Subject: Relay socket for our control panels

Hello,

We build machine control panels and need a screw-terminal socket that carries a four-pole, 14-blade plug-in relay on a 35 mm rail. A fitter must be able to change a relay without touching a wire. We'd take 300,000 a year. This is a cheap product, and price decides the order.

The rail is EN 60715, 35 x 7.5 x 1 mm. The socket goes on by hand, comes off only with a screwdriver, and must not creep down an upright rail. With the relay held in, allow 90 mm between the wire ducts, 26 mm along the rail and 70 mm in front of it. While a relay is being changed, something may reach over the wires. Mass: 65 g at most.

The relay is 28 x 21.5 mm, 35 to 36.5 mm high, and weighs 35 g. Its blades are 2.6 x 0.5 x 6.4 mm, in columns 4.4 mm apart. The rows are 4.1, 6.3 and 6.35 mm apart, and the last holds only the two coil blades, 13.2 mm apart. The case ends 4.7 mm beyond the first row. It mustn't shake out in transport. Freeing it should take a thumb and under 15 N, and pulling it out under 50 N.

Wires come from both ends: 0.5 to 2.5 mm² stranded, or 4 mm² solid, one to a terminal. We loop one side of the coil from socket to socket. Our drivers are 3.5 x 0.6 mm blades and PZ1, set to 0.7 N m. Screws mustn't fall out, and no wire may go in where it isn't clamped.

Each pole carries 6 A at 250 V AC, with a rise under 45 K, from −40 to +60 °C. We test at 2.5 kV. Away from the blades, keep 3 mm between poles and 5 mm to the coil. Protection is IP20, and plastic around live parts must be V0.

We also need a 15 mm line of marking, readable from the front with the relay in.

Regards,
Panel purchasing

## Design

## Fifteen terminals in 26 mm

Fourteen blades and one looped coil wire make 15 terminals. Nothing switches in the socket, so the work is to fan blades at 4.4 mm out to screws, keep the paths apart and hold the relay.

The loads are:
- **Clamping:** 0.7 N m on an M3 screw gives about 0.7 / (0.2 x 0.003) = 1,170 N.
- **Current:** 6 A through two strips in each pole.
- **Pulling the relay:** friction on 28 contact leaves.
- **Rail:** about 0.9 N of weight, plus tugs on the wires.

| Choice | Alternative | Why it loses | Taken |
|---|---|---|---|
| Terminals | One row at each end | 8 in 26 mm leaves 3.25 mm each; a 2.26 mm wire in a 0.9 mm steel cage needs 4.06 | Two storeys at each end |
| Relay seat | On top of the terminals | A 47 mm body and a 36.5 mm relay stand 80 mm off the rail | Deck at 26.3 mm, between two towers |
| Clamp | Plate with the wire beside the screw | Four at 3 + 2.3 mm, with five 1 mm walls, need 26.2 mm before any play | Rising cage, wire under the screw |
| Conductor | One piece of 0.3 mm spring bronze | 2.2 mm² would need 7.3 mm of width | Brass strip with a bronze contact |
| Relay hold | Loose wire clip | Can be lost, and carries no marking | Hinged lever with a tag |
| Rail catch | Moulded plastic spring | Polyamide relaxes under constant load | Slider with two steel springs |

The far tower takes pins 1 to 4, the far step 5 to 8, the near step 9 to 12, and the near tower the coil, with one terminal doubled. Screws stand 5.4 mm apart, or 5.6 mm on the coil.

## A clamp that closes its own force

The screw stays at one height with its tip on a fixed brass tongue. Turning it draws the cage up 0.5 mm a turn and squeezes the wire against the tongue from below. The force closes through screw, cage and tongue. The plastic takes the torque, about 0.7 / 0.0049 = 140 N at each end of the cage, and the driver's push, on a shoulder under the head.

The cage is 2.35 mm wide inside and opens 3.9 mm. Its roof is doubled, so an M3 thread gets 1.8 mm of steel, or 3.6 turns. A tab under the floor follows it up and bars the window, leaving 0.4 mm below it when shut and 0.55 mm at each side.

The floor is the hard-worked section. With rigid corners, a thin wire at mid-span gives 1,170 x 3.25 / 8 / 0.66 = 720 MPa, and more as the walls give. So the cage must be case-hardened, with case depth and core strength worked out before release.

The head is 4.4 mm across and is pressed past two lips 4.2 mm apart. An undone screw runs off its thread before it has lifted the 0.8 mm that brings it against the lips.

## From 5.4 mm screws to 4.4 mm blades

Each strip is 2.2 x 1 mm, which is 2.7 A/mm², or about 3 in the steepest jog. The longest path is some 36 mm: 0.062 µΩ·m x 0.036 / 2.2 mm² gives 1 mΩ, or 0.04 W at 6 A.

The contact has two leaves, 2.4 x 0.3 mm, standing 0.18 mm apart. A 0.5 mm blade moves each by 0.16 mm. A rigid root would give 3.5 N; the base yields a little, so I count on 2.5 N. Pulling the relay then takes 14 x 2 x 2.5 x 0.3 = 21 N.

An insulator plate, 1.3 mm thick, lies between the upper and lower strips. Its ribs lap 3 mm up beside the housing's partitions, so no straight joint leads from one lower strip to the next.

## Holding relays of 35 to 36.5 mm

The lever pivots beside the near tower, inside the socket's width. Two noses come down about 3 mm in from the relay's edge, on a neck 1.5 mm thick that bends to take up the height. The noses lie 0.2 mm below the top of the lowest relay and 1.7 mm below that of the highest. A click inside each leg overlaps the tower's corner by about 0.5 mm and keeps the lever shut. The crossbar carries the tag, facing forward.

## Gripping the rail

The recess is 35.4 mm between solid walls. A fixed hook reaches 2 mm behind one lip. The catch snaps 1.1 mm behind the other and presses on the rail's edge.

Each spring has 20 coils of 0.4 mm wire at 1.8 mm mean diameter, so its rate is 71,000 x 0.4⁴ / (8 x 1.8³ x 20) = 1.95 N/mm. Two of them, compressed 3.2 mm, press with 12.5 N. At a friction of 0.2 on both edges that holds 5 N. Drawing the catch back 2.2 mm takes 19.5 N at a screwdriver eye.

## Pieces and how they're made

At 300,000 sockets a year there are over four million each of strips, contacts, cages and screws, so moulds and progressive dies pay.

| Piece | No. | Material | Process | What it asks of the shape |
|---|---|---|---|---|
| Housing | 1 | PA6 V0 | Injection moulding | Pockets open downward, 0.5° draft |
| Base | 1 | PA6 V0 | Injection moulding | Middle of the hook formed through a window in the floor |
| Insulator | 1 | PA6 V0 | Injection moulding | All ribs along the pull |
| Lever | 1 | PA6 | Injection moulding | Slides for the hubs, pins for the noses |
| Tag | 1 | PA6 | Injection moulding | Two plain halves |
| Rail catch | 1 | PA6 | Injection moulding | Open spring troughs |
| Catch spring | 2 | Stainless 304 | Coiled from wire | Clear of solid length |
| Strips | 14 | Brass C260, tinned | Stamping | One thickness, bend radius 0.8 mm |
| Contact | 14 | Phosphor bronze, tinned | Stamping | Throat open for tool and tin |
| Cage | 15 | Steel DC01, hardened, zinc | Stamping, tapping | Bend radius 0.45 mm |
| Screw | 15 | 23MnB4, hardened, zinc | Cold heading, thread rolling | Plain point |

The lever, tag and catch need to flex and touch nothing live, so they're plain polyamide.

## Built upside down

1. Weld the contacts to the strips and slip the cages over the tongues.
2. With the housing inverted, lay in the six tower strips, then the insulator, then the eight lower strips.
3. Snap the base in. Four barbs hold it.
4. Press the screws past their lips and start them in the cages.
5. Lay the springs in the catch and slide it into the far foot from the rail recess.
6. Snap the lever on while it lies flat, the only position where its hooks pass the flats on the pivots. Swing it up and add the tag.

The cages are left 1.5 mm off their seats, which still leaves 2.4 mm for a wire.

## Check against the brief

| Target | Verdict |
|---|---|
| 90 x 26 mm | Met: 78.5 mm over the catch's eye, 23 mm wide |
| 70 mm in front of the rail | Met: about 62 mm with the highest relay |
| 65 g | Estimated at 54 g; to be weighed |
| Rail: on by hand, off by screwdriver, no creep | 5 N of friction carries the 0.9 N of weight, but the wires' tugs aren't worked out yet; fitting by hand, grip on the rail, and whether fingers can draw the 3.5 mm tail, to be tested |
| Relay fit | To be tested: the slots match the blades and 29.6 mm is free between the towers, but the case clears the far tower's foot by only 0.02 mm, so that face must first be set back |
| Relay stays in during transport | To be tested |
| Freed with under 15 N | Estimated at 4 to 6 N; to be tested |
| Pulled with under 50 N | 21 N calculated; to be tested |
| Wire sizes, one each, coil loop | Met for entry at nominal sizes only, with 0.09 mm to spare across 4 mm² solid; IEC 60228 lets that wire reach 2.4 mm, so the 2.35 mm cage and its pocket must be widened; grip on 0.5 mm² to be tested |
| Drivers, 0.7 N m | Drivers fit; torque to be tested |
| Captive screws | To be tested: the lips overlap the head by only 0.1 mm a side |
| No wire beside the clamp | Met for whole wires; a stray strand can pass the gaps of 0.4 mm below the tab and 0.55 mm beside it |
| 6 A, under 45 K, −40 to +60 °C | To be tested |
| 2.5 kV; 3 mm and 5 mm | About 4.1 and 5.8 mm estimated; to be tested |
| IP20, V0 | Met: 4.6 mm wells stop a 12 mm finger; V0 around live parts |
| 15 mm of marking | Met: 16.9 mm visible |
| 300,000 a year, cheap | Processes suit; not costed, which must be done before an offer |

I accept these weak spots:
- The lever holds the relay but doesn't eject it. The relay stands about 15 mm above the towers, to be gripped by hand.
- The lowest relay is only lightly pressed.
- The shut lever covers the coil screws. Open, it reaches about 15 mm past the near end and overhangs the outer two wells there. Coil wires stop it sooner, but the relay is free after about 10° of swing, so changing it need touch no wire.
- The clicks strain the legs by an estimated 3 % for a moment, so they need trying at −40 °C.
- At the blades the relay's own pattern leaves 1.8 mm between poles.

design.py (build123d, millimetres) builds the pieces and their assembly, and ends with product, the parts list, where each made piece names the folder of its shop programs. Its other words: bodies: what moves as one, the first standing still; joins: how the copies of a body hold; joints: a tree, each at 0 in the pose drawn; holds_by: the pair that keeps a setting, or hand, or load; flexible: thin and springy; stops: copies that meet at the end of a range; couples: gears, screws, belts and cables; springs: their two ends; order: each copy with the way it comes from, and how far; show: about six seconds of the product at work; yearly: how many are made in a year; spec: the ratings, loads, sizes and flows of such a product; turn: leaves its place by turning; tools: tool points with their payload; tolerances: datums, sizes and fits that matter, by piece.

FILE: design.py
"""Screw-terminal socket for a four-pole, 14-blade plug-in relay, on a 35 mm rail."""

from collections import namedtuple
from math import cos, radians, sin, tan

from build123d import *


DRAFT = 0.5
SLOPE = tan(radians(DRAFT))
SEAT = 0.05  # play between pieces that lie on each other
PLAY = 0.15  # play a side where they slide

# Housing
LENGTH, WIDTH, DECK, TOP = 75, 23, 26.3, 47
FAR_TOWER = (-25.1, -14.6)
COIL_TOWER, COIL_HALF = (15.4, 25.9), 8.7
TOWER_LEAN, EDGE_R, CORNER_R = (TOP - DECK) * SLOPE, 0.8, 0.3
BAND = 4.5  # the base shows this high at both ends
NOTCH, NOTCH_TOP = (-17.6, 20.2), 7
SNAP_X, SNAP_W, SNAP_Z = (-12.1, 7.6), 4, (9.5, 11.7)
ROOF = DECK - 1.2  # underside of the deck
BAY, BAY_TOP = 27.9, 14.8  # open room for base and insulator
PARTITION, TIP_RECESS = 1.1, 1

# Relay socket 14: blades 2.6 x 0.5 x 6.4, columns at 4.4, rows 4.1, 6.3 and 6.35 apart, coil pair at 13.2
# The relay is 28 x 21.5, 35 to 36.5 high, and ends 4.7 beyond its first row
BLADE_PITCH = 4.4
NC_X = -9.7
NO_X = NC_X + 4.1
COMMON_X = NO_X + 6.3
COIL_X = COMMON_X + 6.35
SLOT, SLOT_LEAD = (1, 2.8), 0.25
PANEL_X, PANEL, ENGRAVE = -12.7, (2.2, 16.4), 0.2
ARROW = [(-10.5, 9.5), (-9, 9), (-9, 9.3), (-5, 9.3), (-5, 9.7), (-9, 9.7), (-9, 10)]

# Terminal: its origin is where the screw bears on the tongue, +x toward the wire
PITCH, COIL_PITCH = 5.4, 5.6
THREAD, LEAD, SHANK, HEAD_D, HEAD_H = 3, 0.5, 8, 4.4, 2.3  # M3 x 8
POINT_D, POINT_L = 2.2, 1.4  # on its plain point an undone screw runs off the thread before its head strains the lips
CROSS, CROSS_W, CROSS_DEEP, SLOT_DEEP = 3, 0.75, 1.5, 0.9  # a slot for a 3.5 x 0.6 blade, and a straight-walled cross round the cone of a PZ1 tip
STRIP_T, STRIP_W, STRIP_R, TONGUE = 1, 2.2, 0.8, 3.6  # 2.7 A a mm2
CAGE_T, CAGE_R, CAGE_BACK, CAGE_FRONT, CAGE_IN, OPENING = 0.9, 0.45, -2.5, 2.4, 2.35, 3.9  # for a solid wire of 4 mm2
CAGE_ROOF, CAGE_FLOOR = 0.2, -STRIP_T - OPENING
STROKE = OPENING - 0.2  # with no wire, the floor's round corners meet the tongue
CAGE_SEAT, CAGE_TOP, THREAD_END = CAGE_FLOOR - CAGE_T, CAGE_ROOF + 2 * CAGE_T + 0.02, POINT_L - STROKE - 1.5 * LEAD
RAISED = 1.5  # the cages stand this far off their seats, still open for the thickest wire
GUARD_W, GUARD_L, GUARD_FACE = 1.4, 3.3, CAGE_FRONT + CAGE_R + CAGE_T  # it bars the window under a raised cage
POCKET_BACK, POCKET_FRONT, POCKET_W, POCKET_FOOT = CAGE_BACK - 0.1, CAGE_FRONT + 0.1, 4.16, -9
SHOULDER, SHOULDER_HALF, SHOULDER_D = (SHANK - 1.6, SHANK - 0.1), 1.5, 3.2  # it takes the driver's push off the tongue
CEILING, LIP = SHANK + HEAD_H + 0.6, HEAD_D / 2 - 0.1  # the lips spring back over the head, and lie outside the cone of a seated driver
TOP_FACE, WELL_D = 12.9, 4.6  # the well passes a PZ1 blade of 4.5
WINDOW_TOP, THROAT, JAMB, MOUTH = 0.2 - STRIP_T, 2.5, 4.4, 4.3  # a clamped wire lies under the tongue, clear of the lintel
SILL, SCOOP, SCOOP_TOP = -7.7, 1, 8.6
FIELD, FIELD_X = (2, 4.6), -3.9  # sunk fields for the terminal numbers
GROOVE_W, GROOVE_DEEP, GROOVE_RUN = 0.6, 0.6, 2.7

# x and top of the screws, their distance from the wire face, x of the blades, length of the grooves
Row = namedtuple("Row", "x top face blade_x groove")
NC = Row(-20.1, TOP, 5, NC_X, 12)
NO = Row(-31.8, DECK, 5.5, NO_X, 6)
COMMON = Row(31.8, DECK, 5.5, COMMON_X, 6)
COIL = Row(20.8, TOP, 5.1, COIL_X, 12)
Pin = namedtuple("Pin", "row blade_y screw_ys")
POLES, GAPS = (1.5, 0.5, -0.5, -1.5), (1, 0, -1)
PINS = dict(enumerate([
    *[Pin(row, k * BLADE_PITCH, [k * PITCH]) for row in (NC, NO, COMMON) for k in POLES],
    Pin(COIL, 1.5 * BLADE_PITCH, [COIL_PITCH]),
    Pin(COIL, -1.5 * BLADE_PITCH, [-COIL_PITCH, 0]),  # A2 has two screws, to loop the coil return on
], 1))

# Strips, contacts and insulator
LEAF_T, LEAF_R, CONTACT_L, CONTACT_W, CONTACT_Z = 0.3, 0.6, 2.6, 2.4, 19
LEAF = [((CONTACT_L - LEAF_T) / 2, LEAF_T / 2), ((CONTACT_L - LEAF_T) / 2, 1.8), (0.16, 4.6), (0.85, 5.7)]
LOWER_RUN, UPPER_RUN = DECK - TOP_FACE - STRIP_T, CONTACT_Z - STRIP_T
RISER, POST = -4, 1.7  # where an upper strip comes down behind its cage, and a lower one up beside its blade
JOG = {DECK: (-16, -21), TOP: (-5.5, -8.7)}  # where a strip steps from screw pitch to blade pitch
CELL_L, CELL_W, PASS_W = CONTACT_L + 0.4, SLOT[1], CONTACT_W + 0.2
CELLS = {NO: (NO_X - CELL_L / 2, COMMON_X - CELL_L / 2 - PARTITION), COMMON: (COMMON_X - CELL_L / 2, COIL_X - CELL_L / 2 - PARTITION)}
PLATE = (LOWER_RUN + STRIP_T + SEAT, BAY_TOP - SEAT)
RIB, RIB_FOOT = 1.2, LOWER_RUN - 1.6
LAP, LAP_Y, FIN, FIN_T, FORK = 3, (0.24, 0.87), 1.3, 0.9, 2.7  # housing and insulator overlap, for 4 of creepage between poles and 5.5 to the coil

# Base. DIN foot for an EN 60715 rail, 35 x 7.5 x 1: recess 35.4 between solid walls, slot 1.15, fixed hook 2 behind the lip
RAIL_FLOOR, RECESS, HOOK_TOP, HOOK_REACH, HOOK_WINDOW = 3.4, 35.4, 2.25, 2, 7.6
HOOK_X, ARCH, ARCH_TOP, ARCH_RIB_Y = NOTCH[0] + RECESS, 8.2, 5.9, 8.8
BASE_T, BASE_HALF, BARB, FLOOR = 1.1, 10.4, 0.7, BAND - SEAT

# Rail catch: its origin is on the recess's far wall, +x toward its eye. It presses the rail's edge with 12 N
CATCH_PLACE, FOOT_L = Location((NOTCH[0], 0, 0), (0, 0, 180)), LENGTH / 2 + NOTCH[0] - BASE_T
CATCH_FACE, CATCH_TIP, CATCH_TRAVEL, CATCH_TOP, RAMP_TOP = -0.8, -1.9, 2.2, RAIL_FLOOR - 0.1, HOOK_TOP - 0.2
CATCH_HALF, WING_HALF, WING_Z, WING_END, WING_BARB = 7.4, 8.4, 1.5, 9.5, 0.8
TROUGH_HALF, TROUGH_Z, ARM_ROOT = 6.2, 1, 2.5
TAIL_HALF, TAIL_OUT, TAIL_EYE = 2.9, 3.5, (1.4, 3.8)  # the tail stands out of the far end, with an eye for a 3.5 x 0.6 blade
SPRING_D, SPRING_WIRE, SPRING_FITTED, SPRING_FREE, SPRING_COILS = 2.2, 0.4, 14, 16.8, 20
SPRING_X, SPRING_Z = FOOT_L - SPRING_FITTED, TROUGH_Z + SPRING_D / 2
SPRING_YS = [s * (TAIL_HALF + PLAY + SPRING_D / 2) for s in (1, -1)]

# Lever: its origin is on the pivot, z along the legs. It only retains: the relay stands 15 over the towers and is pulled by hand
PIVOT, PIVOT_D, PIVOT_L, PIVOT_FLATS = (17.4, 28.6), 2, 2.2, 1.7
HUB_R, HUB_MOUTH, MOUTH_LEAN = 2.9, 1.5, 30  # each hub is a hook under its pin, open away from the load
LEAN, SWING, LATCHED = 13.5, (-33.1, 110.3), 17  # it swings from the far tower, over the coil tower, until its legs lie on the step
FIT_LEAN = 90  # only when it lies flat do the mouths pass the flats on the pins
EAR, EAR_R, HUB_SLOT = [(1.9, 0), (0.9, 3.6)], 1.1, (14, 21)
LEG_Y, BAR, BAR_FRONT = (9.05, 10.2), (20.5, 22.5), 3
LEG = [(-HUB_R, 0), (1.4, 0), (1.3, 4), (-0.1, BAR[0] - 0.1), (BAR_FRONT, BAR[0]), (BAR_FRONT, BAR[1] - 0.1), (-HUB_R, BAR[1])]
JAW = [(0, 0), (HUB_R, 0), (HUB_R, 2.6), (1.5, 2.6)]
LEG_SLIT = [(-0.9, 1.9), (1, 1.9), (1.8, 4), (0.2, 3.8), (0.2, 5), (-0.9, 5)]
CLICK, CLICK_Z = [(-2.3, 9.1), (-3.2, 8.2), (-3.5, 8.2), (-4.3, 9), (-HUB_R, LEG_Y[1])], (12.5, 15)  # it snaps round the tower's corner and keeps the lever shut
PAD, PAD_Z = [(1, 9.1), (0.3, 8.6), (-HUB_R, 8.55), (-HUB_R, 9.1)], (5.6, 6.8)  # it rubs on the tower, so the lever stays where it is left
NECK_T, NECK_R, NECK_HALF = 1.5, 0.8, 2.1
NECK = [(NECK_T / 2 - HUB_R, BAR[0]), (NECK_T / 2 - HUB_R, 25), (-2, 27.9), (-5.3, 29.1), (-5.55, 33.7)]
GRIP = [(-8.2, 33.1), (-5.8, 33.1), (-4.2, 33.8), (-4.2, 34.5), (-8.2, 33.9)]
NOSE, NOSE_Y = [GRIP[-1], (-11.3, 33.2), (-11.3, 32.6), (-9.2, 32), (-8.8, 32), (-7.2, 33.1), GRIP[1]], (2.6, 4.2)
GRIP_HALF, EYES_HALF, GABLE_TOP, EYES_FOOT = 6.7, 6, 24.1, (30.6, 31.2)
EYE, EYE_AT = (2.9, 1.4), (3.8, 32.4)
TRAY_Z, TRAY_BACK, TRAY_LIP = 21.2, NECK_T - HUB_R, 0.6
TAG_T, TAG_HALF, TAG_TAB, TAG_BARB = 0.7, 8.9, 4.6, (1, 0.35)


def box(x0, x1, y0, y1):
    """The corners of a rectangle."""
    return [(x0, y0), (x1, y0), (x1, y1), (x0, y1)]


def both_sides(half):
    """An outline from its half at +x."""
    return half + [(-x, y) for x, y in reversed(half)]


def band(line, width):
    """The outline of a band along this line, which runs mainly in x."""
    return [(x, y + width / 2) for x, y in line] + [(x, y - width / 2) for x, y in reversed(line)]


def drafted(outline, root, tip):
    """A rib or a core with draft: it has this outline at the height tip, and widens toward root."""
    with BuildPart() as prism:
        with BuildSketch():
            Polygon(*outline, align=None)
            offset(amount=abs(tip - root) * SLOPE, kind=Kind.INTERSECTION)
        extrude(amount=abs(tip - root), taper=DRAFT)
    return Pos(Z=root) * (prism.part if tip > root else prism.part.mirror(Plane.XY))


def folded(path, thickness, radius):
    """The section of a strip that is bent along this middle line."""
    with BuildSketch() as section:
        with BuildLine():
            FilletPolyline(*path, radius=radius + thickness / 2)
        trace(line_width=thickness)
    return section.sketch


def way(row):
    return 1 if row.x > 0 else -1


def terminal(row, y):
    return Location((row.x, y, row.top - TOP_FACE), (0, 0, 90 - 90 * way(row)))


def terminals(*rows):
    return [terminal(pin.row, y) for pin in PINS.values() if pin.row in rows for y in pin.screw_ys]


def strip_path(row):
    """A strip's middle line from the side: tongue, riser and run (from a step: run and post), and the foot under the contact."""
    blade, mid = way(row) * (row.blade_x - row.x), -STRIP_T / 2
    foot = CONTACT_Z - row.top + TOP_FACE + mid
    upright = RISER if row.top == TOP else blade + way(row) * POST
    return [(TONGUE, mid), (upright, mid), (upright, foot), (blade + (CONTACT_L if blade > upright else -CONTACT_L) / 2, foot)]


def strip_outlines(pin, width, front, back):
    """A strip from above, or what follows it at another width: the jogged band, then a second tongue and its bridge."""
    (start, end), step = JOG[pin.row.top], way(pin.row) * (pin.blade_y - pin.screw_ys[0])
    bridge = start - STRIP_W / 2
    branch = [band([(front, COIL_PITCH), (bridge, COIL_PITCH)], width), box(bridge - width / 2, bridge + width / 2, 0, COIL_PITCH + width / 2)]
    return [band([(front, 0), (start, 0), (end, step), (back, step)], width), *(branch if len(pin.screw_ys) > 1 else [])]


def along_upper_strips(width, front, root, tip):
    """Ribs or cores that follow the strips from the towers."""
    return [Pos(Z=TOP_FACE - TOP) * terminal(pin.row, pin.screw_ys[0]) * drafted(outline, root, tip)
            for pin in PINS.values() if pin.row.top == TOP for outline in strip_outlines(pin, width, front, strip_path(pin.row)[-1][0])]


def laps(play):
    """The insulator's ribs that stand beside the partitions between the poles, from above."""
    return [box(x0 + SEAT - play, x1 - SEAT + play, k * BLADE_PITCH + LAP_Y[0] - play, k * BLADE_PITCH + LAP_Y[1] + play) for x0, x1 in CELLS.values() for k in GAPS]


def fins(play):
    """The housing's fins that enter the ends of the insulator's ribs, from above."""
    return [box(s * (BAY - FIN - play), s * (BAY + 0.5), k * PITCH - FIN_T / 2 - play, k * PITCH + FIN_T / 2 + play) for s in (1, -1) for k in GAPS]


def inside(z):
    """Half the width between the housing's side walls."""
    return 1.5 * PITCH + POCKET_W / 2 + (TOP - TOP_FACE + CEILING - z) * SLOPE


def window_plan(row, play=0):
    """A tower's wire window from above: a funnel to the cage."""
    half = [(THROAT / 2 - play, POCKET_FRONT), (THROAT / 2 - play, POCKET_FRONT + 0.8 + play), (MOUTH / 2 - play, row.face - 0.3 + play), (MOUTH / 2 - play, row.face + 0.3 - play)]
    return [(x, y) for y, x in both_sides(half)]


def housing_pockets():
    """The rooms that open downward."""
    reach, wide, strip, behind = CELL_L / 2, CELL_W / 2, STRIP_W / 2 + PLAY, RISER - STRIP_T / 2 - 0.1
    middle = 1.5 * BLADE_PITCH - wide - RIB
    with BuildPart() as pockets:
        # Room for base and insulator, open at the ends and over the rail
        add(drafted(box(-LENGTH / 2 - 1, LENGTH / 2 + 1, -inside(BAND), inside(BAND)), -1, BAND))
        add(drafted(box(-BAY, BAY, -inside(BAY_TOP), inside(BAY_TOP)), -1, BAY_TOP))
        add(drafted(box(*NOTCH, -WIDTH / 2 - 1, WIDTH / 2 + 1), -1, NOTCH_TOP))
        # Cage pockets, each with a slot for tongue and guard, and coring over it
        with Locations(terminals(NC, NO, COMMON, COIL)):
            add(drafted(box(POCKET_BACK, POCKET_FRONT, -POCKET_W / 2, POCKET_W / 2), POCKET_FOOT, CEILING))
            add([drafted(box(behind, GUARD_FACE + 0.1, -strip, strip), POCKET_FOOT, SEAT), drafted(box(0, TONGUE, -STRIP_W / 2, STRIP_W / 2), 0, CEILING)])
        # The towers' wire windows, their cored backs, the risers' shafts, and the room under them
        for row in (NC, COIL):
            with Locations(terminals(row)):
                add([drafted(window_plan(row), POCKET_FOOT, WINDOW_TOP), drafted(box(RISER, 0, -0.5, 0.5), 0, CEILING)])
                add(drafted(box(behind - 0.1, 0, -wide, wide), BAND - TOP + TOP_FACE, POCKET_FOOT))
            add(drafted(box(way(row) * BAY, row.x + way(row) * (POCKET_BACK - 0.2), -inside(ROOF), inside(ROOF)), BAND, ROOF))
        # A bridge across each pocket, for the screw's shoulder, and the fins
        with Locations(terminals(NC, NO, COMMON, COIL)):
            add(drafted(box(-SHOULDER_HALF, SHOULDER_HALF, -PITCH / 2, PITCH / 2), TOP_FACE, SHOULDER[0]), mode=Mode.SUBTRACT)
        add([drafted(outline, DECK, RIB_FOOT) for outline in fins(0)], mode=Mode.SUBTRACT)
        # A cell for each contact, whose top keeps the leaves from being overbent, a channel for its strip, and rebates for the laps
        add([drafted(box(row.blade_x - reach, row.blade_x + reach, y - wide, y + wide), BAND, ROOF) for row, y, _ in PINS.values()])
        channels = [drafted(box(*CELLS[row], y - wide, y + wide), BAND, ROOF) for row, y, _ in PINS.values() if row in CELLS]
        add([channel.split(Plane.XY.offset(ROOF - TIP_RECESS), Keep.BOTTOM) for channel in channels + along_upper_strips(CELL_W, 0, BAND, ROOF)])
        add([drafted(outline, BAND, BAY_TOP + LAP) for outline in laps(SEAT)])
        # Coring between the coil cells and along the side walls, and the slots for the lever's hubs
        add(drafted(box(COIL_X - reach, COIL.x + JOG[TOP][1] - 0.3, -middle, middle), BAND, ROOF))
        for s in (1, -1):
            add(drafted(box(NC_X - reach, COIL.x, s * (middle + CELL_W + 2 * RIB), s * inside(ROOF)), BAND, ROOF))
            add(drafted(box(*HUB_SLOT, s * (COIL_HALF + TOWER_LEAN), s * inside(DECK)), BAND, DECK))
    return pockets.part


def wire_entry():
    """The scoop, funnel and throat that lead a wire into a lower terminal."""
    face = NO.face + 0.2
    with BuildPart() as entry:
        for x, wide, floor in ((face, MOUTH, SILL), (face - SCOOP, MOUTH, CAGE_FLOOR), (GUARD_FACE, THROAT, CAGE_FLOOR)):
            with BuildSketch(Plane.YZ.offset(x)):
                Polygon(*box(-wide / 2, wide / 2, floor, WINDOW_TOP), align=None)
        loft(ruled=True)
        with BuildSketch(Plane.XZ):
            Polygon((face, WINDOW_TOP), (face, SCOOP_TOP), (face - SCOOP, WINDOW_TOP), align=None)
        extrude(amount=MOUTH / 2, both=True)
    return entry.part


def screw_well():
    """The head is pressed past two lips that keep the screw in, and stands just over the shoulder."""
    with BuildPart() as well:
        with BuildSketch(Plane.XZ):
            Polygon(*both_sides([(LIP, SHOULDER[1]), (LIP, CEILING + 0.4), (WELL_D / 2 + 0.1, CEILING + 1.5), (WELL_D / 2 + 0.1, TOP_FACE)]), align=None)
        extrude(amount=WELL_D, both=True)
        Cylinder(WELL_D / 2, 2 * TOP_FACE, mode=Mode.INTERSECT)
        with Locations((0, 0, SHOULDER[0])):
            Cylinder(SHOULDER_D / 2, 4)
    return well.part


def groove(row):
    """It parts two terminals on top, and runs out down their wire face."""
    with BuildPart() as cut:
        with BuildSketch(Plane.XZ), Locations((row.face, TOP_FACE)):
            Polygon((-GROOVE_RUN, 0), (-GROOVE_RUN, -0.3), (-GROOVE_DEEP, -0.5), (0.2, -row.groove), (0.2, 0), align=None)
        extrude(amount=GROOVE_W / 2, both=True)
    return cut.part


def pivot_pin():
    with BuildPart() as pin:
        with BuildSketch(Plane.XZ):
            Circle(PIVOT_D / 2)
            Rectangle(PIVOT_FLATS, 2 * PIVOT_D, rotation=-FIT_LEAN - MOUTH_LEAN, mode=Mode.INTERSECT)
        extrude(amount=PIVOT_L / 2, both=True)
    return pin.part


def make_housing():
    with BuildPart() as housing:
        # Body, far tower, the ears beside the lever, and coil tower
        with BuildSketch():
            Rectangle(LENGTH, WIDTH)
        extrude(amount=TOP, taper=DRAFT)
        with BuildSketch(Plane.XZ) as side:
            Polygon(*box(-LENGTH, LENGTH, -1, DECK), align=None)
            Polygon((FAR_TOWER[0] - TOWER_LEAN, DECK), (FAR_TOWER[1] + TOWER_LEAN, DECK), (FAR_TOWER[1], TOP), (FAR_TOWER[0], TOP), align=None)
            with Locations((PIVOT[0], DECK)):
                Polygon(*both_sides(EAR), align=None)
            fillet(side.vertices().group_by(Axis.Y)[-2], EAR_R)
        extrude(amount=WIDTH, both=True, mode=Mode.INTERSECT)
        add(drafted(box(*HUB_SLOT, -inside(DECK), inside(DECK)), TOP, DECK), mode=Mode.SUBTRACT)
        add(drafted(box(*COIL_TOWER, -COIL_HALF, COIL_HALF), DECK, TOP))
        fillet([housing.edges().sort_by_distance((row.x + way(row) * row.face, 0, row.top))[0] for row in (NC, NO, COMMON, COIL)], EDGE_R)
        long_edges = housing.edges().filter_by(lambda e: e.length > 8 and e.center().Z > 1)
        fillet(long_edges.filter_by(lambda e: e.center().Z > DECK + 1 or abs(e.center().Y) > BASE_HALF), CORNER_R)
        # Screw wells and number fields
        with Locations(terminals(NC, NO, COMMON, COIL)):
            add(screw_well(), mode=Mode.SUBTRACT)
            with Locations((FIELD_X, 0, TOP_FACE)):
                Box(*FIELD, 2 * ENGRAVE, mode=Mode.SUBTRACT)
        with Locations(terminals(NO, COMMON)):
            add(wire_entry(), mode=Mode.SUBTRACT)
        add([terminal(row, y) * groove(row) for row in (NC, NO, COMMON) for y in [k * PITCH for k in GAPS]], mode=Mode.SUBTRACT)
        add([terminal(COIL, y) * groove(COIL) for y in (-COIL_PITCH / 2, COIL_PITCH / 2)], mode=Mode.SUBTRACT)
        # Deck: blade slots with lead-ins, name panel and plugging arrows
        with Locations([(pin.row.blade_x, pin.blade_y, DECK) for pin in PINS.values()]):
            Box(*SLOT, 4, mode=Mode.SUBTRACT)
            Wedge(SLOT[0], 2 * SLOT_LEAD, SLOT[1], -SLOT_LEAD, -SLOT_LEAD, SLOT[0] + SLOT_LEAD, SLOT[1] + SLOT_LEAD, (90, 0, 0), (Align.CENTER, Align.MAX, Align.CENTER), Mode.SUBTRACT)
        with BuildSketch(Plane.XY.offset(DECK)):
            Polygon(*ARROW, align=None)
            mirror(about=Plane.XZ)
            with Locations((PANEL_X, 0)):
                Rectangle(*PANEL)
        extrude(amount=-ENGRAVE, mode=Mode.SUBTRACT)
        # Windows for the base's barbs
        with Locations([(x, s * WIDTH / 2, sum(SNAP_Z) / 2) for x in SNAP_X for s in (1, -1)]):
            Box(SNAP_W, 3, SNAP_Z[1] - SNAP_Z[0], mode=Mode.SUBTRACT)
        add(housing_pockets(), mode=Mode.SUBTRACT)
        # Pivot pins, from tower to ear
        with Locations([(PIVOT[0], s * sum(LEG_Y) / 2, PIVOT[1]) for s in (1, -1)]):
            add(pivot_pin())
    return housing.part


def catch_guide():
    """The room in the far foot: ledges under the catch's wings, a hollow for its barbs and springs, and a gate for its tail."""
    with BuildPart() as guide:
        with BuildSketch():
            Polygon(*box(0, WING_END, 0, CATCH_HALF + PLAY), align=None)
            Polygon(*box(WING_END, FOOT_L, 0, BASE_HALF - BASE_T), align=None)
            Polygon(*box(FOOT_L, FOOT_L + 2 * BASE_T, 0, TAIL_HALF + PLAY), align=None)
            mirror(about=Plane.XZ)
        extrude(amount=RAIL_FLOOR)
        with BuildSketch(Plane.XY.offset(WING_Z - SEAT)):
            Polygon(*box(0, WING_END, CATCH_HALF + PLAY, WING_HALF + PLAY), align=None)
            mirror(about=Plane.XZ)
        extrude(amount=FLOOR)
    return guide.part


def make_base():
    end, wall_end, well = LENGTH / 2, BAY - 0.3, BASE_HALF - BASE_T
    underside = [(NOTCH[0], 0), (NOTCH[0], RAIL_FLOOR), (-ARCH, RAIL_FLOOR), (-ARCH, ARCH_TOP), (ARCH, ARCH_TOP), (ARCH, RAIL_FLOOR), (HOOK_X, RAIL_FLOOR), (HOOK_X, 0)]
    with BuildPart() as base:
        # Tray: its side walls carry the insulator, its flanges lie on the rail
        with BuildSketch(Plane.XZ):
            Polygon(*both_sides([(end, 0), (end - 0.05, FLOOR), (wall_end + 0.1, FLOOR), (wall_end, PLATE[0])]), align=None)
        extrude(amount=BASE_HALF, both=True)
        with BuildSketch(Plane.XZ):
            Polygon(*box(NOTCH[0] + SEAT, NOTCH[1] - SEAT, RAIL_FLOOR, NOTCH_TOP - SEAT), align=None)
        extrude(amount=WIDTH / 2 - 0.1, both=True)
        add(drafted(box(BASE_T - end, end - BASE_T, -well, well), BAY_TOP, ARCH_TOP + BASE_T), mode=Mode.SUBTRACT)
        with BuildSketch(Plane.XY.offset(FLOOR)):
            Rectangle(2 * (end - BASE_T), 2 * well)
            Rectangle(2 * (ARCH + BASE_T), WIDTH, mode=Mode.SUBTRACT)
        extrude(amount=ARCH_TOP + BASE_T - FLOOR, mode=Mode.SUBTRACT)
        with BuildSketch(Plane.XZ):
            Polygon(*underside, align=None)
        extrude(amount=WIDTH, both=True, mode=Mode.SUBTRACT)
        # Ribs in the corners of the arch
        with BuildSketch(Plane.XY.offset(RAIL_FLOOR)), GridLocations(2 * ARCH - RIB, 2 * ARCH_RIB_Y, 2, 2):
            Rectangle(RIB, RIB)
        extrude(amount=ARCH_TOP - RAIL_FLOOR)
        # The near foot is hollow, and two webs brace the hook's leg against it
        with BuildSketch():
            Polygon(*box(NOTCH[1] + BASE_T, end - BASE_T, 0, well), align=None)
            Polygon(*box(HOOK_X + BASE_T, end - BASE_T, 0, HOOK_WINDOW - 2 * BASE_T), align=None)
            Polygon(*box(HOOK_X + BASE_T, NOTCH[1], HOOK_WINDOW - BASE_T, WIDTH), align=None)
            mirror(about=Plane.XZ)
        extrude(amount=RAIL_FLOOR, mode=Mode.SUBTRACT)
        # Fixed hook, eased for tilting on, under the window that moulds it
        with BuildSketch(Plane.XZ), Locations((HOOK_X, 0)):
            Polygon((0, 0), (0, HOOK_TOP), (-HOOK_REACH / 2, HOOK_TOP), (-HOOK_REACH, HOOK_TOP - 0.3), (-HOOK_REACH, 0), align=None)
        extrude(amount=BASE_HALF, both=True)
        add(drafted(box(HOOK_X - HOOK_REACH, HOOK_X, -HOOK_WINDOW, HOOK_WINDOW), FLOOR + 1, HOOK_TOP), mode=Mode.SUBTRACT)
        add(CATCH_PLACE * catch_guide(), mode=Mode.SUBTRACT)
        # Seats for the lower cages, wire stops that carry the tongues, and posts that take the plugging force
        root = FLOOR - LOWER_RUN - STRIP_T
        with Locations(terminals(NO, COMMON)):
            add(drafted(box(CAGE_BACK - RIB, CAGE_FRONT - 0.3, -RIB / 2, RIB / 2), root, CAGE_SEAT))
            add(drafted(box(POCKET_BACK - PLAY - RIB, POCKET_BACK - PLAY, -STRIP_W / 2, STRIP_W / 2), root, -STRIP_T))
        with Locations([(row.blade_x + POST + way(row) * 2, k * BLADE_PITCH) for row in (NO, COMMON) for k in POLES]):
            add(drafted(box(-RIB / 2, RIB / 2, -STRIP_W / 2, STRIP_W / 2), ARCH_TOP + BASE_T, LOWER_RUN))
        # Barbs
        for x in SNAP_X:
            with BuildSketch(Plane.YZ.offset(x)):
                Polygon((BASE_HALF, SNAP_Z[0] + PLAY), (BASE_HALF + BARB, SNAP_Z[0] + PLAY), (BASE_HALF + BARB, SNAP_Z[0] + 0.7), (BASE_HALF, SNAP_Z[1]), align=None)
                mirror(about=Plane.YZ)
            extrude(amount=SNAP_W / 2 - PLAY, both=True)
    return base.part


def window_sill(row, foot):
    """The sloping floor of a tower's wire window."""
    with BuildPart() as sill:
        with BuildSketch(Plane.XZ):
            Polygon((GUARD_FACE + PLAY, foot), (row.face + 0.3, foot), (row.face + 0.3, SILL), (JAMB, CAGE_FLOOR), (GUARD_FACE + PLAY + SEAT, CAGE_FLOOR), align=None)
        extrude(amount=MOUTH, both=True)
        add(drafted(window_plan(row, PLAY), foot, CAGE_FLOOR), mode=Mode.INTERSECT)
    return sill.part


def make_insulator():
    """It parts the upper strips from the lower, carries them, and closes the towers from below."""
    end, half = BAY - 0.2, BASE_HALF - PLAY
    jog = [COMMON.x + x for x in JOG[DECK]]
    with BuildPart() as insulator:
        with BuildSketch(Plane.XY.offset(PLATE[0])):
            Rectangle(2 * end, 2 * half)
            for row, y, _ in PINS.values():
                if row in CELLS:
                    Polygon(*box(CELLS[row][0], row.blade_x + POST + STRIP_T + PLAY, y - PASS_W / 2, y + PASS_W / 2), align=None, mode=Mode.SUBTRACT)
        extrude(amount=PLATE[1] - PLATE[0])
        # Ribs between the lower strips, forked at their ends for the housing's fins
        with BuildSketch(Plane.XY.offset(RIB_FOOT)):
            for k in GAPS:
                Polygon(*band(both_sides([(end, k * PITCH), (jog[0], k * PITCH), (jog[1], k * BLADE_PITCH)]), RIB), align=None)
            with Locations([(s * (end - RIB), k * PITCH) for s in (1, -1) for k in GAPS]):
                Rectangle(2 * RIB, FORK)
        extrude(amount=PLATE[0] - RIB_FOOT)
        add([drafted(outline, PLATE[1], RIB_FOOT) for outline in fins(PLAY)], mode=Mode.SUBTRACT)
        # Laps, and ribs under the upper strips
        add([drafted(outline, PLATE[1], PLATE[1] + LAP) for outline in laps(0)])
        add(along_upper_strips(RIB, RISER, PLATE[1], UPPER_RUN))
        # A wall under each tower, with a seat for each cage and the sill of its window
        root, crest = PLATE[1] - TOP + TOP_FACE, ROOF - PLAY - TOP + TOP_FACE
        for row, wide in ((NC, half), (COIL, COIL_HALF)):
            add(terminal(row, 0) * drafted(box(GUARD_FACE, row.face + 0.25, PLAY - wide, wide - PLAY), root, crest))
            with Locations(terminals(row)):
                add([drafted(box(CAGE_BACK + 0.5, CAGE_FRONT - 0.3, -RIB / 2, RIB / 2), root, CAGE_SEAT), window_sill(row, crest)])
    return insulator.part


def make_strip(number):
    with BuildPart() as strip:
        with BuildSketch(Plane.XZ):
            add(folded(strip_path(PINS[number].row), STRIP_T, STRIP_R))
        extrude(amount=WIDTH, both=True)
        with BuildSketch() as face:
            for outline in strip_outlines(PINS[number], STRIP_W, LENGTH, -LENGTH):
                Polygon(*outline, align=None)
            fillet(face.vertices(), STRIP_T / 2)
        extrude(amount=LENGTH, both=True, mode=Mode.INTERSECT)
    return strip.part


def contact_path():
    return both_sides(LEAF[::-1])[::-1]


def make_contact():
    """Two like leaves on a base that is welded to the strip's foot. The throat stands 0.18 open, and a 0.5 blade spreads it with 2.5 N."""
    with BuildPart() as contact:
        with BuildSketch(Plane.XZ):
            add(folded(contact_path(), LEAF_T, LEAF_R))
        extrude(amount=CONTACT_W / 2, both=True)
    return contact.part


def cage_path():
    """The cage's middle line: inner roof, wall, floor, wall, outer roof."""
    wall, floor = (CAGE_IN + CAGE_T) / 2, CAGE_FLOOR - CAGE_T / 2
    inner, outer = CAGE_ROOF + CAGE_T / 2, CAGE_TOP - CAGE_T / 2
    return [(CAGE_IN / 2 - CAGE_R, inner), (-wall, inner), (-wall, floor), (wall, floor), (wall, outer), (-wall - CAGE_T / 2, outer)]


def guard_path():
    floor, face = CAGE_FLOOR - CAGE_T / 2, GUARD_FACE - CAGE_T / 2
    return [(0, floor), (face, floor), (face, CAGE_FLOOR - GUARD_L)]


def make_cage():
    with BuildPart() as cage:
        with BuildSketch(Plane.YZ.offset(CAGE_BACK)):
            add(folded(cage_path(), CAGE_T, CAGE_R))
        extrude(amount=CAGE_FRONT - CAGE_BACK)
        with BuildSketch(Plane.XZ):
            add(folded(guard_path(), CAGE_T, CAGE_R))
        extrude(amount=GUARD_W / 2, both=True)
        # The thread pins the lapped roofs together, and runs on down the walls to just above a clamped wire
        with Locations((0, 0, CAGE_TOP)):
            Hole(THREAD / 2, CAGE_TOP - THREAD_END)
    return cage.part


def screw_profile(shank_d=THREAD):
    r, head, top = shank_d / 2, HEAD_D / 2, SHANK + HEAD_H
    return [(0, 0), (POINT_D / 2, 0), (POINT_D / 2, POINT_L - 0.2), (r, POINT_L + 0.2), (r, SHANK), (head - 0.2, SHANK), (head, SHANK + 0.2), (head, top - 0.3), (head - 0.3, top), (0, top)]


def cross_outline():
    a, b = CROSS / 2, CROSS_W / 2
    arm = [(2 * b, -b), (a, -b), (a, b), (2 * b, b)]
    return [(x * c - y * s, x * s + y * c) for c, s in ((1, 0), (0, 1), (-1, 0), (0, -1)) for x, y in arm]


def make_screw():
    with BuildPart() as screw:
        with BuildSketch(Plane.XZ):
            Polygon(*screw_profile(), align=None)
        revolve(axis=Axis.Z)
        with BuildSketch(Plane.XY.offset(SHANK + HEAD_H)):
            Polygon(*cross_outline(), align=None)
        extrude(amount=-CROSS_DEEP, mode=Mode.SUBTRACT)
        with Locations((0, 0, SHANK + HEAD_H)):
            Box(2 * HEAD_D, CROSS_W, 2 * SLOT_DEEP, mode=Mode.SUBTRACT)
    return screw.part


def troughs():
    """The limits in x and y of the catch's spring troughs, and of the coring between them."""
    half, core = SPRING_D / 2 + PLAY, TAIL_EYE[1] / 2
    return [*[(SPRING_X, FOOT_L, y - half, y + half) for y in SPRING_YS], (RIB, FOOT_L, -core, core)]


def make_catch():
    """A slider whose ramp rides over the rail's lip; only a blade in its eye draws it back."""
    tail_end = FOOT_L + BASE_T + TAIL_OUT
    with BuildPart() as catch:
        with BuildSketch(Plane.XZ):
            Polygon((0, 0), (ARM_ROOT, 0), (ARM_ROOT, CATCH_TOP), (CATCH_FACE, CATCH_TOP), (CATCH_FACE, HOOK_TOP), (CATCH_TIP, HOOK_TOP), (CATCH_TIP, RAMP_TOP), align=None)
        extrude(amount=CATCH_HALF, both=True)
        # Body, and tail with its eye
        with BuildSketch():
            Polygon(*box(ARM_ROOT, FOOT_L - CATCH_TRAVEL, -TROUGH_HALF, TROUGH_HALF), align=None)
            Polygon(*box(ARM_ROOT, tail_end, -TAIL_HALF, TAIL_HALF), align=None)
            with Locations((tail_end - RIB - TAIL_EYE[0] / 2, 0)):
                Rectangle(*TAIL_EYE, mode=Mode.SUBTRACT)
        extrude(amount=CATCH_TOP)
        # Wings, whose barbs snap behind the guide
        with BuildSketch(Plane.XY.offset(WING_Z)):
            Polygon((0, CATCH_HALF), (WING_END + 2, CATCH_HALF), (WING_END + 2, WING_HALF - 0.3), (WING_END + 0.5, WING_HALF + WING_BARB),
                    (WING_END, WING_HALF + WING_BARB), (WING_END, WING_HALF), (0, WING_HALF), align=None)
            mirror(about=Plane.XZ)
        extrude(amount=CATCH_TOP - WING_Z)
        with BuildSketch(Plane.XY.offset(TROUGH_Z)):
            for outline in troughs():
                Polygon(*box(*outline), align=None)
        extrude(amount=CATCH_TOP, mode=Mode.SUBTRACT)
    return catch.part


def make_spring():
    with BuildPart() as spring:
        with BuildSketch():
            Circle(SPRING_D / 2)
            Circle(SPRING_D / 2 - SPRING_WIRE, mode=Mode.SUBTRACT)
        extrude(amount=SPRING_FITTED)
    return spring.part


def make_lever():
    foot, head = -2 * HUB_R, GRIP[1][1]
    front = [(LEG_Y[0], BAR[0]), (LEG_Y[0], foot), (LEG_Y[1], foot), (LEG_Y[1], BAR[1]), (NECK_HALF, GABLE_TOP), (NECK_HALF, EYES_FOOT[0]),
             (EYES_HALF, EYES_FOOT[1]), (EYES_HALF, head - 0.1), (GRIP_HALF, head), (GRIP_HALF, head + 2)]
    groove, under_lip = TAG_HALF + PLAY, TRAY_Z + TAG_T + 0.1
    tray = [(groove, TRAY_Z), (groove, under_lip), (groove - TRAY_LIP, under_lip), (groove - TRAY_LIP, BAR[1] + 1)]
    with BuildPart() as lever:
        # From the side: hooked hub, leg, crossbar, sprung neck and grip
        with BuildSketch(Plane.XZ):
            Circle(HUB_R)
            for outline in (JAW, LEG, GRIP):
                Polygon(*outline, align=None)
            add(folded(NECK, NECK_T, NECK_R))
            Polygon(*LEG_SLIT, align=None, mode=Mode.SUBTRACT)
            Circle((PIVOT_D + PLAY) / 2, mode=Mode.SUBTRACT)
            Rectangle(HUB_MOUTH, 2 * HUB_R, rotation=-MOUTH_LEAN, align=(Align.CENTER, Align.MIN), mode=Mode.SUBTRACT)
        extrude(amount=WIDTH, both=True)
        add(Plane.YZ * drafted(both_sides(front), GRIP[0][0] - 1, BAR_FRONT + 0.1), mode=Mode.INTERSECT)
        # Tray for the tag, notch for its barb, and the eyes in the head
        add(Plane.YZ * drafted(both_sides(tray), BAR_FRONT + 1, TRAY_BACK), mode=Mode.SUBTRACT)
        with BuildSketch(Plane.YZ.offset(TRAY_BACK + TAG_BARB[0] + PLAY)):
            Polygon(*box(-TAG_TAB / 2, TAG_TAB / 2, BAR[0] - 0.3, TRAY_Z), align=None)
            with Locations(EYE_AT, (-EYE_AT[0], EYE_AT[1])):
                RectangleRounded(*EYE, 0.4)
        extrude(amount=-BAR[0], mode=Mode.SUBTRACT)
        # Click and pad inside each leg
        for outline, (low, high) in ((CLICK, CLICK_Z), (PAD, PAD_Z)):
            with BuildSketch(Plane.XY.offset(low)):
                Polygon(*outline, align=None)
                mirror(about=Plane.XZ)
            extrude(amount=high - low)
        # A ramped nose behind each eye bears 2.7 in from the relay's edge
        with BuildSketch(Plane.XZ.offset(NOSE_Y[0]), Plane.XZ.offset(-NOSE_Y[1])):
            Polygon(*NOSE, align=None)
        extrude(amount=NOSE_Y[1] - NOSE_Y[0])
    return lever.part


def make_tag():
    back = TRAY_BACK + SEAT
    with BuildPart() as tag:
        with BuildSketch():
            Polygon(*box(back, BAR_FRONT, -TAG_HALF, TAG_HALF), align=None)
        extrude(amount=TAG_T)
        # Nail tab in front, barb behind
        with BuildSketch(Plane.XZ):
            Polygon(*box(BAR_FRONT, BAR_FRONT + TAG_T, BAR[0] + 0.2 - TRAY_Z, TAG_T), align=None)
            Polygon((back, 0), (back + TAG_BARB[0], -TAG_BARB[1]), (back + TAG_BARB[0], 0), align=None)
        extrude(amount=TAG_TAB / 2 - PLAY, both=True)
    return tag.part


TERMINALS = terminals(NC, NO, COMMON, COIL)

if __name__ == "__main__":
    contact, cage, screw = make_contact(), make_cage(), make_screw()
    strip = {n: terminal(pin.row, pin.screw_ys[0]) * make_strip(n) for n, pin in PINS.items()}
    lever_place = Location((PIVOT[0], 0, PIVOT[1]), (0, -LEAN, 0))
    assembly = Compound(children=[
        Location() * make_housing(),  # Housing-1
        Location() * make_base(),  # Base-1
        Location() * make_insulator(),  # Insulator-1
        lever_place * make_lever(),  # Lever-1
        lever_place * Pos(Z=TRAY_Z) * make_tag(),  # Tag-1
        CATCH_PLACE * make_catch(),  # Rail catch-1
        *[CATCH_PLACE * Location((SPRING_X, -y, SPRING_Z), (0, 90, 0)) * make_spring() for y in SPRING_YS],  # Catch spring
        strip[1],  # Strip 1-1
        strip[2],  # Strip 2-1
        strip[3],  # Strip 3-1
        strip[4],  # Strip 4-1
        strip[5],  # Strip 5-1
        strip[6],  # Strip 6-1
        strip[7],  # Strip 7-1
        strip[8],  # Strip 8-1
        strip[9],  # Strip 9-1
        strip[10],  # Strip 10-1
        strip[11],  # Strip 11-1
        strip[12],  # Strip 12-1
        strip[13],  # Strip 13-1
        strip[14],  # Strip 14-1
        *[Pos(pin.row.blade_x, pin.blade_y, CONTACT_Z) * contact for pin in PINS.values()],  # Contact
        *[place * Pos(Z=RAISED) * cage for place in TERMINALS],  # Cage
        *[place * screw for place in TERMINALS],  # Screw
    ])

# The strip under each screw, and the travel of a cage and its screw from open to shut
CLAMPS = dict(enumerate([n for n, pin in PINS.items() for _ in pin.screw_ys], 1))
TRAVEL = [-RAISED, STROKE - RAISED]
TURNS = [360 * at / LEAD for at in TRAVEL]


def fit_terminal(n):
    """Contact welded on, cages slipped over the tongues; then all goes up into the housing."""
    steps = [{"put": [f"Strip {n}-1"]}, {"put": [f"Contact-{n}"], "from": [0, 0, 1], "travel": 10}]
    steps += [{"put": [f"Cage-{k}"], "from": [way(PINS[n].row), 0, 0], "travel": 8} for k in CLAMPS if CLAMPS[k] == n]
    return [{"group": f"terminal {n}", "steps": steps}, {"put": [f"@terminal {n}"], "from": [0, 0, -1], "travel": 50}]


product = {
    "name": "14-pin DIN rail relay socket",
    "yearly": 300000,
    "pieces": {
        "Housing": {"folder": "housing", "material": "PA6 V0", "finish": "#7fb0e3 plastic"},
        "Base": {"folder": "base", "material": "PA6 V0", "finish": "#8a8079 plastic"},
        "Insulator": {"folder": "insulator", "material": "PA6 V0", "finish": "dark grey plastic"},
        "Lever": {"folder": "lever", "material": "PA6", "finish": "#f2501e plastic", "flexible": True},  # only its neck, legs and hooks bend
        "Tag": {"folder": "tag", "material": "PA6", "finish": "white plastic"},
        "Rail catch": {"folder": "rail_catch", "material": "PA6", "finish": "#8a8079 plastic"},
        "Catch spring": {"folder": "catch_spring", "material": "stainless steel 304", "finish": "stainless steel"},
        **{f"Strip {n}": {"folder": f"strip_{n}", "material": "brass C260", "finish": "tin"} for n in PINS},
        "Contact": {"folder": "contact", "material": "phosphor bronze", "finish": "tin", "flexible": True},
        "Cage": {"folder": "cage", "material": "steel DC01", "finish": "zinc steel",
                 "threads": [{"male": False, "d": THREAD, "pitch": LEAD, "from": [0, 0, THREAD_END], "to": [0, 0, CAGE_TOP]}]},
        "Screw": {"folder": "screw", "material": "bolt steel 23MnB4", "finish": "zinc steel",
                  "threads": [{"male": True, "d": THREAD, "pitch": LEAD, "from": [0, 0, POINT_L], "to": [0, 0, SHANK - LEAD]}]},
    },
    "bodies": {
        "socket": ["Housing-1"], "lever": ["Lever-1", "Tag-1"], "catch": ["Rail catch-1"],
        **{f"screw {k}": [f"Screw-{k}"] for k in CLAMPS}, **{f"cage {k}": [f"Cage-{k}"] for k in CLAMPS},
    },
    "joins": [["Base-1", "Housing-1", "snap"], ["Tag-1", "Lever-1", "snap"], ["Lever-1", "Housing-1", "snap"], ["Rail catch-1", "Base-1", "snap"],
              *[[f"Screw-{k}", "Housing-1", "snap"] for k in CLAMPS],  # the lips only keep a screw from falling out; it turns freely under them
              *[[f"Contact-{n}", f"Strip {n}-1", "weld"] for n in PINS]],  # laser spots on the contact's base, through the open side of its loop
    "joints": [
        {"name": "lever", "type": "hinge", "on": "socket", "moves": "lever", "at": [PIVOT[0], 0, PIVOT[1]], "axis": [0, 1, 0], "range": SWING, "holds_by": ["Lever-1", "Housing-1"]},
        {"name": "catch", "type": "slide", "on": "socket", "moves": "catch", "at": [NOTCH[0], 0, SPRING_Z], "axis": [-1, 0, 0], "range": [0, CATCH_TRAVEL]},
        # Undone further, a screw lifts off its thread and spins; a wire ends the tightening earlier
        *[{"name": f"screw {k}", "type": "hinge", "on": "socket", "moves": f"screw {k}", "at": list(place.position), "axis": [0, 0, -1], "range": TURNS} for k, place in zip(CLAMPS, TERMINALS)],
        *[{"name": f"cage {k}", "type": "slide", "on": "socket", "moves": f"cage {k}", "at": list(place.position), "axis": [0, 0, 1], "range": TRAVEL} for k, place in zip(CLAMPS, TERMINALS)],
    ],
    "couples": [{"follows": f"cage {k}", "drive": f"screw {k}", "ratio": LEAD / 360, "between": [f"Cage-{k}", f"Screw-{k}"]} for k in CLAMPS],
    "stops": [
        *[{"joint": "lever", "at": at, "between": ["Lever-1", "Housing-1"]} for at in SWING],
        *[{"joint": "catch", "at": at, "between": ["Rail catch-1", "Base-1"]} for at in (0, CATCH_TRAVEL)],
        *[{"joint": f"cage {k}", "at": TRAVEL[0], "between": [f"Cage-{k}", "Insulator-1" if PINS[n].row.top == TOP else "Base-1"]} for k, n in CLAMPS.items()],
        *[{"joint": f"cage {k}", "at": TRAVEL[1], "between": [f"Cage-{k}", f"Strip {n}-1"]} for k, n in CLAMPS.items()],
    ],
    "springs": [{"copy": f"Catch spring-{n}", "from": ["catch", [NOTCH[0] - SPRING_X, y, SPRING_Z]], "to": ["socket", [NOTCH[0] - FOOT_L, y, SPRING_Z]]} for n, y in enumerate(SPRING_YS, 1)],
    "order": [
        {"put": ["Housing-1"]},
        *[step for n, pin in PINS.items() if pin.row.top == TOP for step in fit_terminal(n)],
        {"put": ["Insulator-1"], "from": [0, 0, -1], "travel": 30},
        *[step for n, pin in PINS.items() if pin.row.top == DECK for step in fit_terminal(n)],
        {"put": ["Base-1"], "from": [0, 0, -1], "travel": 15},
        {"put": [f"Screw-{k}" for k in CLAMPS], "from": [0, 0, 1], "travel": 15},  # pressed past the lips, then turned into the cages
        {"group": "catch", "steps": [{"put": ["Rail catch-1"]}, {"put": ["Catch spring-1", "Catch spring-2"], "from": [0, 0, 1], "travel": 5}]},
        {"put": ["@catch"], "path": [[25, 0, 0], [0, 0, -5]]},
        {"put": ["Lever-1"], "turn": {"at": [PIVOT[0], 0, PIVOT[1]], "axis": [0, 1, 0], "angle": LEAN + FIT_LEAN},
         "path": [[-5 * cos(radians(MOUTH_LEAN)), 0, 5 * sin(radians(MOUTH_LEAN))], [0, 0, 25]]},
        {"put": ["Tag-1"], "from": [1, 0, tan(radians(LEAN))], "travel": 8},
    ],
    "show": [
        {"move": {"catch": CATCH_TRAVEL}, "seconds": 0.5}, {"move": {"catch": 0}, "seconds": 0.3},
        *[{"move": {f"screw {k}": at for k in CLAMPS}, "seconds": seconds, "steady": True} for at, seconds in zip(TURNS, (0.8, 2))],
        {"move": {"lever": 2 * LATCHED}, "seconds": 1.3}, {"move": {"lever": LATCHED}, "seconds": 1.2},
    ],
    "tolerances": {"Screw": {"features": [{"at": [0, HEAD_D / 2, SHANK + HEAD_H / 4], "size": [-0.05, 0.05]}]}},  # so that the lips always overlap the head
    "spec": {
        "size": [LENGTH + TAIL_OUT, WIDTH, None], "grams": 54, "volts": 250, "amps": 6, "hz": 50, "ka": 1, "watts_lost": 0.9, "ip": 20,  # the fault current holds behind the panel's 6 A fuse
        "loads": [{"joint": "screw 9", "newton_metres": 0.7}],
        "mates": [["Base-1", "DIN foot", [HOOK_X - RECESS / 2, 0, RAIL_FLOOR], [0, 0, -1]], ["Housing-1", "relay socket 14", [(NC_X + COIL_X) / 2, 0, DECK], [0, 0, 1]]],
        "swap": {"pull": [0, 0, 1], "grip": "Housing-1", "release": "catch", "live": False, "tools": True},  # a screwdriver draws the catch back, and the socket tilts off its fixed hook
    },
}
